Hand-over after the visit to the gearbox repair group

They need a three-jaw gear puller, a hand tool that draws gears, pulleys and bearings off shafts. Their fitters work alone, often in a pit, and now heat or cut off parts that could be saved.

What they asked for:

- **Pull:** 45 kN, several times a week for years.
- **Work size:** the jaws take hold on circles from 110 to 310 mm across. There can be as little as 25 mm clear behind the part.
- **Depth:** the back of the part sits up to 300 mm behind the shaft's end. A part should move 100 mm before the tool has to be reset.
- **Shaft ends:** DIN 332 centre holes, plain form A up to 5 x 10.6 and threaded form D up to M16. The M16 centre has a 60° cone that starts at 17 mm across.
- **Effort:** one fitter with a 500 mm bar, pushing no more than 400 N at full pull. Their kits hold 24 and 27 mm hexagon sockets.
- **Safety:** the load must stay on when the fitter lets go of the bar. The jaws must not spring off the work under load.
- **Mass:** 9 kg at most, since it is held up by hand until it bites.
- **Environment:** oily workshops and damp service vans. It must not rust in store.

Volume, with our other trade customers, is about 3,000 a year. To sell against the usual trade tools it must cost us no more than 80 euros to make. There is no fixed view on how it is made or who makes it.

---

**What 45 kN does to three jaws**

I size the tool for 50 kN, which leaves a tenth in hand. Each hook then carries 50 / 3 = 16.7 kN. The drive also tries to spin the tool, and only the hooks' friction on the work holds it. With an M24 x 3 thread and a friction coefficient of 0.15, the thread torque is 50 kN x 11 mm x tan(2.5° + 9.8°) = 120 N m. On the smallest circle that is 120 / 3 / 0.055 = 730 N sideways on each hook. This sideways load at the end of a long leg governs the straps and pivot bolts.

**Jaws that close as they pull**

The simplest layout hinges each leg directly on the yoke. The pull then swings the hook towards a line under its hinge. With hinges at the ends of 86 mm arms, hooks on any circle below 172 mm are pushed outwards, off the work. With hinges close in, at 43 mm, the hooks grip on small work, but on a 310 mm circle at medium reach the legs lean about 26°.

I put a pair of straps between yoke and leg. The straps hinge at 43 mm from the axis, and the leg's inner edge rests on the arm's tip at 86 mm. The straps draw the leg's pivot up and inwards, and the tip acts as the fulcrum that turns the hook in. The leg now leans about 16° in the same case. Across a rim 50 mm wide it comes in by 14 mm instead of 24, out of the 25 mm or so that the toe stands proud of the neck's hollow.

The tip's push passes within about 10 mm of the upper pivot, so the hook force still points nearly at that pivot. On the 110 mm circle it passes 4 mm below, and the grip is 16.7 x 12 / 320 - 11 x 4 / 320 = about 0.5 kN a hook. It grows with diameter and with pull.

**Three reaches from one set of legs**

A single reach of 300 mm would need a much longer screw to follow a part to the end of a short shaft. Two sets of legs would add about 4.5 kg of forgings to each kit, which the cost aim rules out. Instead each leg has three holes at 85 mm pitch, and the lower bolt moves between them. The reaches under the yoke are about 215, 300 and 385 mm on mid-sized work.

The screw is 272 mm under its head. Less the 11 mm neck, the nose with its lead-in (15 mm) and the 38 mm boss, 208 mm of stroke is left. On large work the settings lie up to about 95 mm apart in depth, so at least 113 mm of travel remains after a change of hole.

**The screw and its tip**

The load has to stay on, so I use a plain M24 x 3 thread. Its lead angle of 2.5° is far below the friction angle of about 10°.

The M16 centre fixes the diameter. Its cone starts at 17 mm, so the nose must be larger than that, yet still pass through the yoke's thread so that the screw comes out backwards. An M20 thread has a bore of about 17 mm. M24 has 21 mm and takes a 20 mm nose. The thread's root is 20.2 mm, so 50 kN gives 50,000 / 319 = 157 MPa.

A bought 12 mm ball stands 4 mm out of the nose. It touches a 60° centre on a 10.4 mm circle, just inside the 10.6 mm mouth. The screw turns on the greased ball, so the shaft's centre is not worn away. In larger centres the nose's coned face or its 60° rim lands instead.

The screw is 42CrMo4, turned from 27 mm hexagon bar. A 24 mm bar would leave almost nothing to clean up over a 23.85 mm thread. Thread, head and ball seat are induction hardened for the weekly full pulls. The lip stays soft so that it can be swaged over the ball.

**Forged legs and yoke**

The hook is 24 mm wide and the shank only 15. Legs cut from 24 mm plate and left at that thickness would add about 0.85 kg each, which takes the tool past 10 kg. At 9,000 legs a year a forging die pays, and it gives the flare, the rounded edges and the hollowed neck in one piece. The leg lies flat in the die with 5° of draft. Afterwards only the holes are drilled and the hook's face is milled. The face is raked 9°, so the toe bites first on small work.

The yoke is forged too. A plate disc 172 mm across and 38 thick weighs 6.9 kg, for a yoke of 0.9 kg. Its cheeks are then milled to the leg's 15 mm, so the straps hang parallel.

Both are 42CrMo4, hardened and tempered. The leg sees about 850 MPa at its bolt hole, against a yield of about 1,300.

**Straps and pivots**

The six straps are alike, 6 mm C45 strip, pierced and blanked in one die and then hardened. At worst the sideways load puts about 22 kN on one strap. Beside its hole that is 22,000 / (15 x 6) = 244 MPa.

The pivots must swing freely, yet their nuts must not shake loose. Lock nuts on plain bolts would leave the play to the fitter at every change of reach. I use shoulder bolts: the shoulder is 28 mm against a stack of 27, so a plain nut goes fully tight and the joint keeps 1 mm of side play. The bolts are cold headed from 23MnB4 to class 10.9. The nuts are bought, DIN 934 M12.

The fitter's push sets the shoulder's thickness. 400 N on the ball gives 45 x 400 / 290 = 62 kN, which would take a 12.8 mm shoulder to 1,030 MPa, past its yield of 940. At 14.8 mm it sees 1,030 x (12.8 / 14.8)³ = about 670 MPa.

**Putting it together**

1. Grease the screw's seat, lay in the ball and swage the lip.
2. Hang a pair of straps on each yoke arm with the upper bolt and nut.
3. Slide each leg between its straps, hook inwards, and fit the lower bolt and nut.
4. Tighten the nuts to 40 N m.
5. Grease the screw all over and wind it in from above.

**Check against the brief**

- **45 kN:** sized for 50, to be proof-loaded. The leg's bolt hole is tightest, at about 850 MPa against a yield of 1,300; the pivot bolt sees about 540 against 940. At the 62 kN that 400 N can give, they see about 1,050 and 670. A slicker thread would pull harder still, and that is not yet covered: the most that 400 N pulls with fresh grease has to be measured. Above 50 x 1,300 / 850 = 76 kN the legs must be wider, which the model doesn't have.
- **110 to 310 mm:** met at the middle reach, where the hooks go from 30 to 350 mm apart, and at the long one. At the shortest, the legs' tails meet the socket at about 300 mm, so this is missed by 10. That stays open: the tails' inner corners must be cut back, or the repair group asked whether the middle reach will do there.
- **25 mm behind the part:** met; the hook takes about 18.
- **300 mm depth:** met, about 350 at the 310 mm circle.
- **100 mm of travel:** met up to 300 mm across, with 113 or more, with the socket extension from the box, which lifts the bar over the legs' tails. Larger wheels near the shaft's end need the spacer.
- **Centre holes:** met; the ball or the nose seats in all of them.
- **400 N:** at 45 kN I estimate 290 N on the ball and 340 in an M12 centre, to be tested. An M16 centre alone takes about 470, which would miss, so the shaft protector from the box goes in it. Its centre hole for the ball brings the push back to 290.
- **Sockets:** met, 27 mm.
- **Load stays on:** met by the thread angle, which holds at any friction coefficient above tan 2.5° x cos 30° = 0.04; greased steel has about 0.1.
- **Jaws stay on:** met from 95 mm upward. On the 110 mm circle each hook is drawn in with about 0.5 kN, and friction of 730 / 16,700 = 0.04 is enough to stop the tool spinning.
- **9 kg:** met by the tool alone, about 7.7. Whatever is held up with it from the box may add 1.3 at most, and has still to be weighed.
- **Years of weekly pulls:** wear to be tested. Fatigue isn't shown: the leg's life at its bolt hole, which sees up to about 850 MPa at 50 kN, must be worked out and tested before release.
- **Rust:** to be tested. Legs and straps are zinc plated and baked against hydrogen cracking. Blackened steel relies on oil, which won't do in a damp van, so yoke, bolts and nuts have a zinc flake coat. The yoke's drive thread is plugged to keep it out. Baking it would soften the screw's hardened thread and seat, so the screw is only blackened and must be kept greased all over.
- **80 euros:** not costed; the forgings, machining, coatings and box must be priced before release. Forging, one strap shape, one set of legs and bought nuts serve it.

Three trade-offs remain. Below 95 mm the hooks push outwards, and a clamp or chain would have to go round the legs. Below about 40 mm (50 at the longest reach) the thread's torque would bend the legs and pivot bolts at full pull, so the pull would have to be reduced. The brief starts at 110 mm, so the yoke is laser marked "110 mm and up". The ball also stops about 75 mm short of the hooks at the middle reach and 160 at the longest, so drawing a part right off the shaft there takes the spacer, another hole or both. Protector, spacer and socket extension come in the box with the tool, and count within the 80 euros. The spacer is 80 mm long, with a centre hole for the ball. That it can't tip under the pull is to be tested.

The model that follows shows the tool without the protector, spacer, socket extension and laser mark. I hold its release until the pull at 400 N is measured, the legs are known to suit it and to last, and the other open points above are settled.

design.py (build123d, millimetres) builds the pieces and their assembly, and ends with product, the parts list, where each made piece names the folder of its shop programs. Its other words: bodies: what moves as one, the first standing still; joints: a tree, each at 0 in the pose drawn; holds_by: the pair that keeps a setting, or hand, or load; stops: copies that meet at the end of a range; followers: pushed along until they touch; order: each copy with the way it comes from, and how far; show: about six seconds of the product at work; stands: false if it is held, hung or bolted down; set: formed after fitting; comes_out: pulls right out; carries: the load of its use; yearly: how many are made in a year; spec: the ratings, loads, sizes and flows of such a product; lead: screwed in along its way.

FILE: design.py
"""Three-jaw gear puller: 350 mm spread, 380 mm reach, 50 kN."""
from math import asin, atan2, ceil, cos, degrees, hypot, radians, sin, sqrt, tan

from build123d import *


ARMS = (180, 300, 60)  # directions of the three arms
DRAFT, EDGE_R = 5, 2.5  # on both forgings
BREAK = 0.5  # chamfer of machined edges
PIVOT_HOLE = 15
SIDE_PLAY = 0.5  # between a strap and its arm or leg, set by the bolt's shoulder: it covers a leg that is forged thick

# Forcing screw: origin at the front of the nose. Thread ISO 261 M24 x 3, head for an ISO 2725 socket of 27
THREAD_D, PITCH = 24, 3
THREAD_PLAY = 0.15  # off the screw (6g) and onto the yoke (6H): room for the hardening
CREST_D = THREAD_D - THREAD_PLAY
THREAD_H, ROOT_FLAT = 0.6134 * PITCH, PITCH / 6
SCREW_L = 292
HEAD_AF, HEAD_H, HEAD_TOP = 27, 20, 22  # the head is crowned down to a flat of HEAD_TOP
NECK_L = 11  # plain under the head: the end of the thread stops the screw
NOSE_D, NOSE_L = 20, 13
SHANK_L = SCREW_L - HEAD_H
THREAD_END = SHANK_L - NECK_L
LEAD_IN = (CREST_D - NOSE_D) / 2
# The ball sits in a shaft's DIN 332 centre hole up to A 5 x 10.6, and the screw turns on it
BALL_D, BALL_OUT = 12, 4
BALL_Z = BALL_D / 2 - BALL_OUT
SEAT_D, SEAT_ANGLE = 12.2, 45  # the greased ball bears in a hardened cup, at this angle from the axis, and is free under a swaged lip
POCKET_D, POCKET_TIP, POCKET_POINT = 5, 12, 118  # behind the cup: it holds grease and clears the point of the lathe's centre
POCKET_L = POCKET_TIP - POCKET_D / 2 / tan(radians(POCKET_POINT / 2))
SEAT_R = BALL_D / 2 + (SEAT_D - BALL_D) / 2 / (1 - sin(radians(SEAT_ANGLE)))
SEAT_Z = BALL_Z - (SEAT_R - BALL_D / 2) * cos(radians(SEAT_ANGLE))
SEAT_END = SEAT_Z + sqrt(SEAT_R**2 - (SEAT_R - (SEAT_D - POCKET_D) / 2) ** 2)
MOUTH_R = sqrt((SEAT_D / 2) ** 2 - BALL_Z**2)
LIP_D, LIP_MOUTH = 13.2, 12.8  # the lip before swaging; the lathe's centre runs in its mouth
# The face's shallow cone centres the nose in larger holes up to DIN 332 D M12, its 60 degree rim in D M16
FACE_D, FACE_SLOPE, CENTRE_ANGLE = 19, 15, 60
FACE_Z = (FACE_D / 2 - MOUTH_R) * tan(radians(FACE_SLOPE))
RIM_Z = FACE_Z + (NOSE_D - FACE_D) / 2 / tan(radians(CENTRE_ANGLE / 2))
LIP_Z = (LIP_MOUTH - SEAT_D) / 2 / tan(radians(CENTRE_ANGLE / 2))

# Yoke: origin on the screw's axis, level with the pivot holes
BOSS_D, BOSS_H = 42, 38
ARM_TIP, TIP_H = 86, 23
PIVOT_R = 43
ARM_W, CHEEK_FROM = 18, 25  # the arms are forged ARM_W wide; from CHEEK_FROM outward they are milled flat to the leg's thickness
PARTING, SEAM_H, SEAM_OUT = -6, 2, 0.4  # the dies' seam, and what trimming leaves of it on the boss
ROOT_R, TIP_R = 8, 5
CORE_D, NUT_D, NUT_FLAT = THREAD_D - PITCH, THREAD_D + THREAD_PLAY, PITCH / 8  # inner thread
MOUTH_D = 26  # its countersinks

# Leg: origin in the middle hole, +x outward, +y toward the tail
LEG_L, LEG_W, LEG_T = 437, 31, 15
TAIL, TAIL_R = 182, 8
TRIM_W = 5  # the flat band that trimming leaves round the edge; it bears on the arm's tip
HOLE_PITCH = 85
BACK_R = 215  # sweep of the back into the hook
NECK_R, NECK_X, NECK_Y = 120, -8.5, -188  # the neck's hollow and its deepest point
SHOULDER_R, HEEL_R, TOE_R = 30, 5, 4
HOOK_R, HOOK_X, HOOK_W = 17, -17, 24
HOOK_Y = TAIL - LEG_L + HOOK_R
FLARE_FROM, FLARE_TO, FLARE_R = -190, -220, 60
HOOK_STOCK = 3  # the forged shelf above HOOK_Y; milling the hook's face out of it leaves the heel
THROAT_R, THROAT_X, THROAT_Y, RAKE = 4, -23, HOOK_Y + 3, 9

# Strap
STRAP_PITCH, STRAP_W, STRAP_T = 100, 30, 6
STRAP_END, STRAP_END_R, STRAP_CORNER = 15.5, 19, 3

# Pivots: shoulder bolts with an ISO 261 M12 thread. The DIN 934 nut is tightened on the shoulder, so the joint stays free
BOLT_D, BOLT_PITCH, BOLT_L = 12, 1.75, 40
BOLT_AF, BOLT_HEAD_H, NUT_H = 19, 7.5, 10
STACK = LEG_T / 2 + SIDE_PLAY + STRAP_T  # from the middle of the leg to the outside of a strap
PLAIN_D, PLAIN_L = PIVOT_HOLE - 0.2, 2 * STACK  # the shoulder is the bearing
UNDER_HEAD_R, RELIEF_D, RELIEF_L = 0.2, 9.4, 2.5  # the DIN 76 relief lets the nut reach the shoulder

# Pose: each leg lies on the tip of its arm, the fulcrum that turns the straps' pull into grip.
# The legs grip by themselves, and the rated pull holds, from 95 of spread upward.
# On smaller work the hooks lie inside the upper pivots, and a clamp or chain must be put round the legs.
STRAP_ANGLE = 34.5  # from the screw's axis
SCREW_TURNS, SCREW_ANGLE = 58, -100  # how far the nose is wound down past the pivots
SCREW_OUT = PITCH * (SCREW_TURNS + 0.5 - SCREW_ANGLE / 360)
LEG_R = PIVOT_R + STRAP_PITCH * sin(radians(STRAP_ANGLE))
DROP = STRAP_PITCH * cos(radians(STRAP_ANGLE))
LEAN = degrees(asin(LEG_W / 2 / hypot(LEG_R - ARM_TIP, DROP + PARTING)) - atan2(LEG_R - ARM_TIP, DROP + PARTING))
YOKE_Z = DROP + LEG_L - TAIL + HOOK_X * sin(radians(LEAN))
NOSE_Z = YOKE_Z - SCREW_OUT


def corner(sketch, point):
    return sketch.vertices().sort_by_distance(point)[0]


def rim(part, crown):
    """The edges between the faces that crown picks and all the others."""
    flanks = [e for f in part.faces() if not crown(f.normal_at()) for e in f.edges()]
    return [e for f in part.faces() if crown(f.normal_at()) for e in f.edges() if e in flanks]


def hexagon(af, height, top=None):
    """A hexagon standing on z = 0, its corners chamfered 30 degrees at both ends; top is the diameter of its upper face."""
    low, high, cut = (af - BREAK) / 2, (top or af - BREAK) / 2, af / 2 * tan(radians(30))
    with BuildPart() as block:
        with BuildSketch():
            RegularPolygon(af / 2, 6, major_radius=False)
        extrude(amount=height)
        with BuildSketch(Plane.XZ):
            Polygon((0, 0), (low, 0), (low + af / 2, cut), (high + af / 2, height - cut), (high, height), (0, height), align=None)
        revolve(axis=Axis.Z, mode=Mode.INTERSECT)
    return block.part


def groove(root, mouth, flat):
    """One right-hand turn of a 60 degree thread groove, between two radii."""
    wide = flat / 2 + abs(mouth - root) * tan(radians(30))
    with BuildPart() as turn:
        with BuildLine():
            Helix(PITCH, PITCH, root)
        with BuildSketch(Plane.XZ):
            Polygon((root, -flat / 2), (mouth, -wide), (mouth, wide), (root, flat / 2), align=None)
        sweep(is_frenet=True)
    return turn.part


def yoke_forging():
    with BuildPart() as yoke:
        with BuildSketch(Plane.XY.offset(PARTING)) as plan:
            Circle(BOSS_D / 2)
            with PolarLocations(ARM_TIP / 2, len(ARMS), ARMS[0]):
                Rectangle(ARM_TIP, ARM_W)
            fillet([v for v in plan.vertices() if hypot(v.X, v.Y) > ARM_TIP], TIP_R)
            fillet([v for v in plan.vertices() if abs(hypot(v.X, v.Y) - BOSS_D / 2) < 0.01], ROOT_R)
        extrude(amount=BOSS_H / 2 - PARTING + 1, taper=DRAFT)
        mirror(about=Plane.XY.offset(PARTING))
        # The arms taper from the boss to their tips
        with BuildSketch(Plane.XZ) as side:
            Polygon((0, -BOSS_H / 2), (BOSS_D / 2, -BOSS_H / 2), (ARM_TIP + 1, -TIP_H / 2),
                    (ARM_TIP + 1, TIP_H / 2), (BOSS_D / 2, BOSS_H / 2), (0, BOSS_H / 2), align=None)
            fillet(side.vertices().group_by(Axis.X)[1], ROOT_R)
        revolve(axis=Axis.Z, mode=Mode.INTERSECT)
        fillet(rim(yoke, lambda normal: abs(normal.Z) > 0.9), EDGE_R)
        with BuildSketch(Plane.XY.offset(PARTING)):
            offset(plan.sketch_local, SEAM_OUT)
            Circle(PIVOT_R, mode=Mode.INTERSECT)
        extrude(amount=SEAM_H / 2, both=True)
    return yoke.part


def make_yoke():
    turns = ceil((BOSS_H + PITCH) / 2 / PITCH)
    with BuildPart() as yoke:
        add(yoke_forging())
        # Flat cheeks guide the straps
        with BuildSketch():
            with PolarLocations(CHEEK_FROM + ARM_TIP / 2, len(ARMS), ARMS[0]), GridLocations(0, LEG_T + 2 * ROOT_R, 1, 2):
                SlotCenterToCenter(ARM_TIP, 2 * ROOT_R)
        extrude(amount=BOSS_H, both=True, mode=Mode.SUBTRACT)
        with Locations(*[pivot(arm, PIVOT_R, 0) for arm in ARMS]):
            with Locations(Pos(0, 0, LEG_T / 2), Pos(0, 0, -LEG_T / 2) * Rot(180, 0, 0)):
                CounterSinkHole(PIVOT_HOLE / 2, PIVOT_HOLE / 2 + BREAK, LEG_T, 90)
        with Locations(Pos(0, 0, BOSS_H / 2), Pos(0, 0, -BOSS_H / 2) * Rot(180, 0, 0)):
            CounterSinkHole(CORE_D / 2, MOUTH_D / 2, BOSS_H, 90)
        with Locations(*[(0, 0, n * PITCH) for n in range(-turns, turns)]):
            add(groove(NUT_D / 2, CORE_D / 2 - 0.1, NUT_FLAT), mode=Mode.SUBTRACT)
    return yoke.part


def leg_forging():
    half, shelf = LEG_W / 2, HOOK_Y + HOOK_STOCK
    hook = Vector(HOOK_X, HOOK_Y)
    back = Vector(half - BACK_R, HOOK_Y + sqrt((BACK_R - HOOK_R) ** 2 - (HOOK_X - half + BACK_R) ** 2))
    blend = hook + (hook - back).normalized() * HOOK_R
    toe = Vector(HOOK_X - sqrt(HOOK_R**2 - HOOK_STOCK**2), shelf)
    heel = Vector(NECK_X - NECK_R + sqrt(NECK_R**2 - (shelf - NECK_Y) ** 2), shelf)
    shoulder = Vector(-half, NECK_Y + sqrt(NECK_R**2 - (NECK_R - NECK_X - half) ** 2))
    with BuildPart() as leg:
        with BuildSketch() as outline:
            with BuildLine():
                Polyline((half, back.Y), (half, TAIL), (-half, TAIL), shoulder)
                RadiusArc(shoulder, heel, NECK_R)
                Line(heel, toe)
                ThreePointArc(toe, hook - Vector(0, HOOK_R), blend)
                RadiusArc(blend, (half, back.Y), -BACK_R)
            make_face()
            fillet(outline.vertices().group_by(Axis.Y)[-1], TAIL_R)
            fillet(corner(outline, shoulder), SHOULDER_R)
            fillet(corner(outline, heel), HEEL_R)
            fillet(corner(outline, toe), TOE_R)
        extrude(amount=TRIM_W / 2)
        extrude(leg.faces().sort_by(Axis.Z)[-1], amount=HOOK_W / 2, taper=DRAFT)
        # The bar flares to the width of the hook
        with BuildSketch(Plane.YZ.offset(-2 * LEG_W)) as side:
            Polygon((-LEG_L, 0), (LEG_L, 0), (LEG_L, LEG_T / 2), (FLARE_FROM, LEG_T / 2), (FLARE_TO, HOOK_W / 2), (-LEG_L, HOOK_W / 2), align=None)
            fillet(side.vertices().filter_by_position(Axis.X, FLARE_TO, FLARE_FROM), FLARE_R)
        extrude(amount=4 * LEG_W, mode=Mode.INTERSECT)
        fillet(rim(leg, lambda normal: normal.Z > 0.9), EDGE_R)
        mirror(about=Plane.XY)
    return leg.part


THROAT = Pos(THROAT_X, THROAT_Y) * Rot(0, 0, -RAKE)  # centre of the throat, -x along the hook's face


def make_leg():
    with BuildPart() as leg:
        add(leg_forging())
        # The hook's face rises toward the toe: the toe bites on small work, and the face still holds with the leg swung out
        with BuildSketch():
            with Locations(THROAT * Pos(-HOOK_R / 2, 0)):
                SlotCenterToCenter(HOOK_R, 2 * THROAT_R)
        extrude(amount=HOOK_W, both=True, mode=Mode.SUBTRACT)
        # Three holes give three reaches
        with Locations(Pos(0, 0, LEG_T / 2), Pos(0, 0, -LEG_T / 2) * Rot(180, 0, 0)):
            with GridLocations(0, HOLE_PITCH, 1, 3):
                CounterSinkHole(PIVOT_HOLE / 2, PIVOT_HOLE / 2 + BREAK, LEG_T, 90)
    return leg.part


def make_strap():
    with BuildPart() as strap:
        with BuildSketch() as outline:
            SlotOverall(STRAP_PITCH + 2 * STRAP_END, 2 * STRAP_END_R, rotation=90)
            Rectangle(STRAP_W, 2 * STRAP_PITCH, mode=Mode.INTERSECT)
            fillet([v for v in outline.vertices() if abs(v.X) > 1], STRAP_CORNER)
            with GridLocations(0, STRAP_PITCH, 1, 2):
                Circle(PIVOT_HOLE / 2, mode=Mode.SUBTRACT)
        extrude(amount=STRAP_T)
    return strap.part


def make_forcing_screw(swaged=True):
    turns = ceil((THREAD_END - NOSE_L) / PITCH) + 1
    with BuildPart() as screw:
        with BuildSketch(Plane.XZ):
            with BuildLine():
                body = Polyline((FACE_D / 2, FACE_Z), (NOSE_D / 2, RIM_Z), (NOSE_D / 2, NOSE_L), (CREST_D / 2, NOSE_L + LEAD_IN),
                                (CREST_D / 2, SHANK_L), (0, SHANK_L), (0, POCKET_TIP), (POCKET_D / 2, POCKET_L), (POCKET_D / 2, SEAT_END))
                cup = RadiusArc(body @ 1, (SEAT_D / 2, SEAT_Z), SEAT_R)
                if swaged:
                    RadiusArc(cup @ 1, (MOUTH_R, 0), SEAT_D / 2)
                    Line((MOUTH_R, 0), body @ 0)
                else:
                    Polyline(cup @ 1, (SEAT_D / 2, LIP_Z), (LIP_MOUTH / 2, 0), (LIP_D / 2, 0), body @ 0)
            make_face()
        revolve(axis=Axis.Z)
        with Locations((0, 0, SHANK_L)):
            add(hexagon(HEAD_AF, HEAD_H, HEAD_TOP))
        with Locations(*[(0, 0, THREAD_END - n * PITCH) for n in range(1, turns + 1)]):
            add(groove(CREST_D / 2 - THREAD_H, CREST_D / 2 + 0.1, ROOT_FLAT), mode=Mode.SUBTRACT)
    return screw.part


def make_ball():
    with BuildPart() as ball:
        Sphere(BALL_D / 2)
    return ball.part


def make_bolt():
    with BuildPart() as bolt:
        add(hexagon(BOLT_AF, BOLT_HEAD_H))
        for d, length in ((PLAIN_D, PLAIN_L), (RELIEF_D, BOLT_L)):
            Cylinder(d / 2, length, align=(Align.CENTER, Align.CENTER, Align.MAX))
        with BuildSketch(Plane.XY.offset(-BOLT_L)):
            Circle(BOLT_D / 2)
        extrude(amount=BOLT_L - PLAIN_L - RELIEF_L)
        chamfer(bolt.edges().sort_by(Axis.Z)[0], 2 * BREAK)
        fillet(bolt.edges().filter_by(GeomType.CIRCLE).filter_by_position(Axis.Z, 0, 0).sort_by(SortBy.RADIUS)[0], UNDER_HEAD_R)
    return bolt.part


def make_nut():
    with BuildPart() as nut:
        add(hexagon(BOLT_AF, NUT_H))
        with Locations(Pos(0, 0, NUT_H), Rot(180, 0, 0)):
            CounterSinkHole(BOLT_D / 2, BOLT_D / 2 + BREAK, NUT_H, 120)
    return nut.part


def pivot(arm, radius, z):
    """A pivot's frame: x outward, y up, z along the bolt toward its head."""
    return Rot(0, 0, arm) * Pos(radius, 0, z) * Rot(90, 0, 0)


UPPER = [pivot(arm, PIVOT_R, YOKE_Z) for arm in ARMS]
LOWER = [pivot(arm, LEG_R, YOKE_Z - DROP) * Rot(0, 0, -LEAN) for arm in ARMS]
PIVOTS = [p for pair in zip(UPPER, LOWER) for p in pair]

if __name__ == "__main__":
    leg, strap, bolt, nut = make_leg(), make_strap(), make_bolt(), make_nut()
    assembly = Compound(children=[
        Pos(0, 0, YOKE_Z) * make_yoke(),  # Yoke-1
        Pos(0, 0, NOSE_Z) * Rot(0, 0, SCREW_ANGLE) * make_forcing_screw(),  # Forcing screw-1
        Pos(0, 0, NOSE_Z + BALL_Z) * make_ball(),  # Ball-1
        *[p * leg for p in LOWER],  # Leg
        *[p * Rot(0, 0, STRAP_ANGLE) * Pos(0, -STRAP_PITCH / 2, z) * strap for p in UPPER for z in (STACK - STRAP_T, -STACK)],  # Strap
        *[p * Pos(0, 0, STACK) * bolt for p in PIVOTS],  # Bolt
        *[p * Pos(0, 0, -STACK) * Rot(180, 0, 0) * nut for p in PIVOTS],  # Nut
    ])

LEGS = (1, 2, 3)
PULL, TORQUE = 50000, 175  # rated pull in N, and most N m on the head
THREAD_TORQUE = 120  # what the thread takes of it; the ball adds 42, or the nose's cone 53 in a centre hole of 13.2
FEED = THREAD_END - SCREW_OUT - BOSS_H / 2  # forward, to the end of the thread
BACK_OFF = SCREW_OUT + BOSS_H / 2  # backward, right out of the yoke
SPREAD = [-23.3, 37.6]  # one leg alone meets the screw at each end; closed together, the hooks meet at -9.4
GRIP = [-35.4, 3]  # a leg between its straps: from the screw's nose to the arm's tip with the straps fully out
WIDE_OPEN, CLOSED = 21, -8  # 350 and 30 between the hooks
HOOKS = [(p * THROAT * Pos(-THROAT_R, -THROAT_R)).position for p in LOWER]
# The work presses each hook along the line from the upper pivot, and sideways against the thread's torque
HOOK_FORCES = [(hook - p.position) * PULL / len(LEGS) / (YOKE_Z - hook.Z)
               - p.z_axis.direction * 1000 * THREAD_TORQUE / len(LEGS) / hypot(hook.X, hook.Y) for p, hook in zip(UPPER, HOOKS)]

product = {
    "name": "Three-jaw gear puller",
    "yearly": 3000,
    "pieces": {
        # Yoke, bolts and nuts are zinc flake coated, all but the drive thread; legs and straps are zinc plated
        "Yoke": {"folder": "yoke", "material": "alloy steel 42CrMo4", "finish": "zinc steel"},
        "Forcing screw": {"folder": "forcing_screw", "material": "alloy steel 42CrMo4", "finish": "blackened steel", "set": True},
        "Leg": {"folder": "leg", "material": "alloy steel 42CrMo4", "finish": "zinc steel"},
        "Strap": {"folder": "strap", "material": "steel C45", "finish": "zinc steel"},
        "Bolt": {"folder": "bolt", "material": "bolt steel 23MnB4", "finish": "zinc steel",
                 "threads": [{"male": True, "d": BOLT_D, "pitch": BOLT_PITCH, "from": [0, 0, -PLAIN_L - RELIEF_L], "to": [0, 0, -BOLT_L]}]},
        "Ball": {"bought": f"BALL {BALL_D}"},
        "Nut": {"bought": "hexagon nut DIN 934 M12, class 10, zinc flake coated", "material": "steel", "finish": "zinc steel",
                "threads": [{"male": False, "d": BOLT_D, "pitch": BOLT_PITCH, "from": [0, 0, 0], "to": [0, 0, NUT_H]}]},
    },
    # The lower bolts can be moved to the legs' other holes, for a reach of 215, 300 or 385; only the middle hole is jointed
    "bodies": {
        "yoke": ["Yoke-1"],
        "screw": ["Forcing screw-1"],
        "ball": ["Ball-1"],
        **{f"straps {n}": [f"{piece}-{k}" for piece in ("Strap", "Bolt", "Nut") for k in (2 * n - 1, 2 * n)] for n in LEGS},
        **{f"leg {n}": [f"Leg-{n}"] for n in LEGS},
    },
    "joints": [
        {"name": "force", "type": "screw", "on": "yoke", "moves": "screw", "at": [0, 0, YOKE_Z], "axis": [0, 0, 1], "pitch": PITCH,
         "range": [-FEED / PITCH * 360, BACK_OFF / PITCH * 360], "comes_out": True},
        {"name": "swivel", "type": "hinge", "on": "screw", "moves": "ball", "at": [0, 0, NOSE_Z + BALL_Z], "axis": [0, 0, 1]},
        *[{"name": f"spread {n}", "type": "hinge", "on": "yoke", "moves": f"straps {n}", "at": p.position, "axis": p.z_axis.direction,
           "range": SPREAD, "holds_by": "hand"} for n, p in zip(LEGS, UPPER)],
        *[{"name": f"grip {n}", "type": "hinge", "on": f"straps {n}", "moves": f"leg {n}", "at": p.position, "axis": p.z_axis.direction,
           "range": GRIP} for n, p in zip(LEGS, LOWER)],
    ],
    # Under the pull the sloping straps draw each leg onto its arm's tip; while the tool is being set the hand holds it there
    "followers": [{"joint": f"grip {n}", "between": [f"Leg-{n}", "Yoke-1"], "toward": 1} for n in LEGS],
    "stops": [{"joint": "force", "at": -FEED / PITCH * 360, "between": ["Forcing screw-1", "Yoke-1"]},
              *[{"joint": f"spread {n}", "at": end, "between": [f"Leg-{n}", "Forcing screw-1"]} for n in LEGS for end in SPREAD]],
    "order": [
        {"put": ["Yoke-1"]},
        *[step for n, p in zip(LEGS, UPPER) for way in [p.z_axis.direction] for step in (
            {"put": [f"Strap-{2 * n - 1}"], "from": way, "travel": 20},
            {"put": [f"Bolt-{2 * n - 1}"], "from": way, "travel": BOLT_L},
            {"put": [f"Strap-{2 * n}"], "from": -way, "travel": 20},
            {"put": [f"Nut-{2 * n - 1}"], "from": -way, "travel": 20},
            {"put": [f"Leg-{n}"], "from": p.x_axis.direction, "travel": 60},
            {"put": [f"Bolt-{2 * n}"], "from": way, "travel": BOLT_L},
            {"put": [f"Nut-{2 * n}"], "from": -way, "travel": 20})],
        {"group": "screw", "steps": [{"put": ["Forcing screw-1"]}, {"put": ["Ball-1"], "from": [0, 0, -1], "travel": 10}]},
        {"put": ["@screw"], "from": [0, 0, 1], "travel": BACK_OFF + BALL_D, "lead": PITCH, "at": [0, 0, YOKE_Z]},
    ],
    "show": [
        {"move": {f"spread {n}": WIDE_OPEN for n in LEGS}, "seconds": 1.3},
        {"move": {f"spread {n}": CLOSED for n in LEGS}, "seconds": 1.7},
        {"move": {"force": -(FEED - PITCH) / PITCH * 360}, "seconds": 3.5, "steady": True},
    ],
    "stands": False,  # held by hand, then by the work
    # The pull acts on the hooks, and the work also holds them sideways, as in "loads"
    "carries": [{"on": [f"Leg-{n}" for n in LEGS], "newtons": PULL}],
    "spec": {
        "loads": [{"joint": "force", "newton_metres": TORQUE},
                  *[{"on": f"Leg-{n}", "newtons": force.length, "way": force.normalized(), "at": hook}
                    for n, force, hook in zip(LEGS, HOOK_FORCES, HOOKS)]],
    },
}
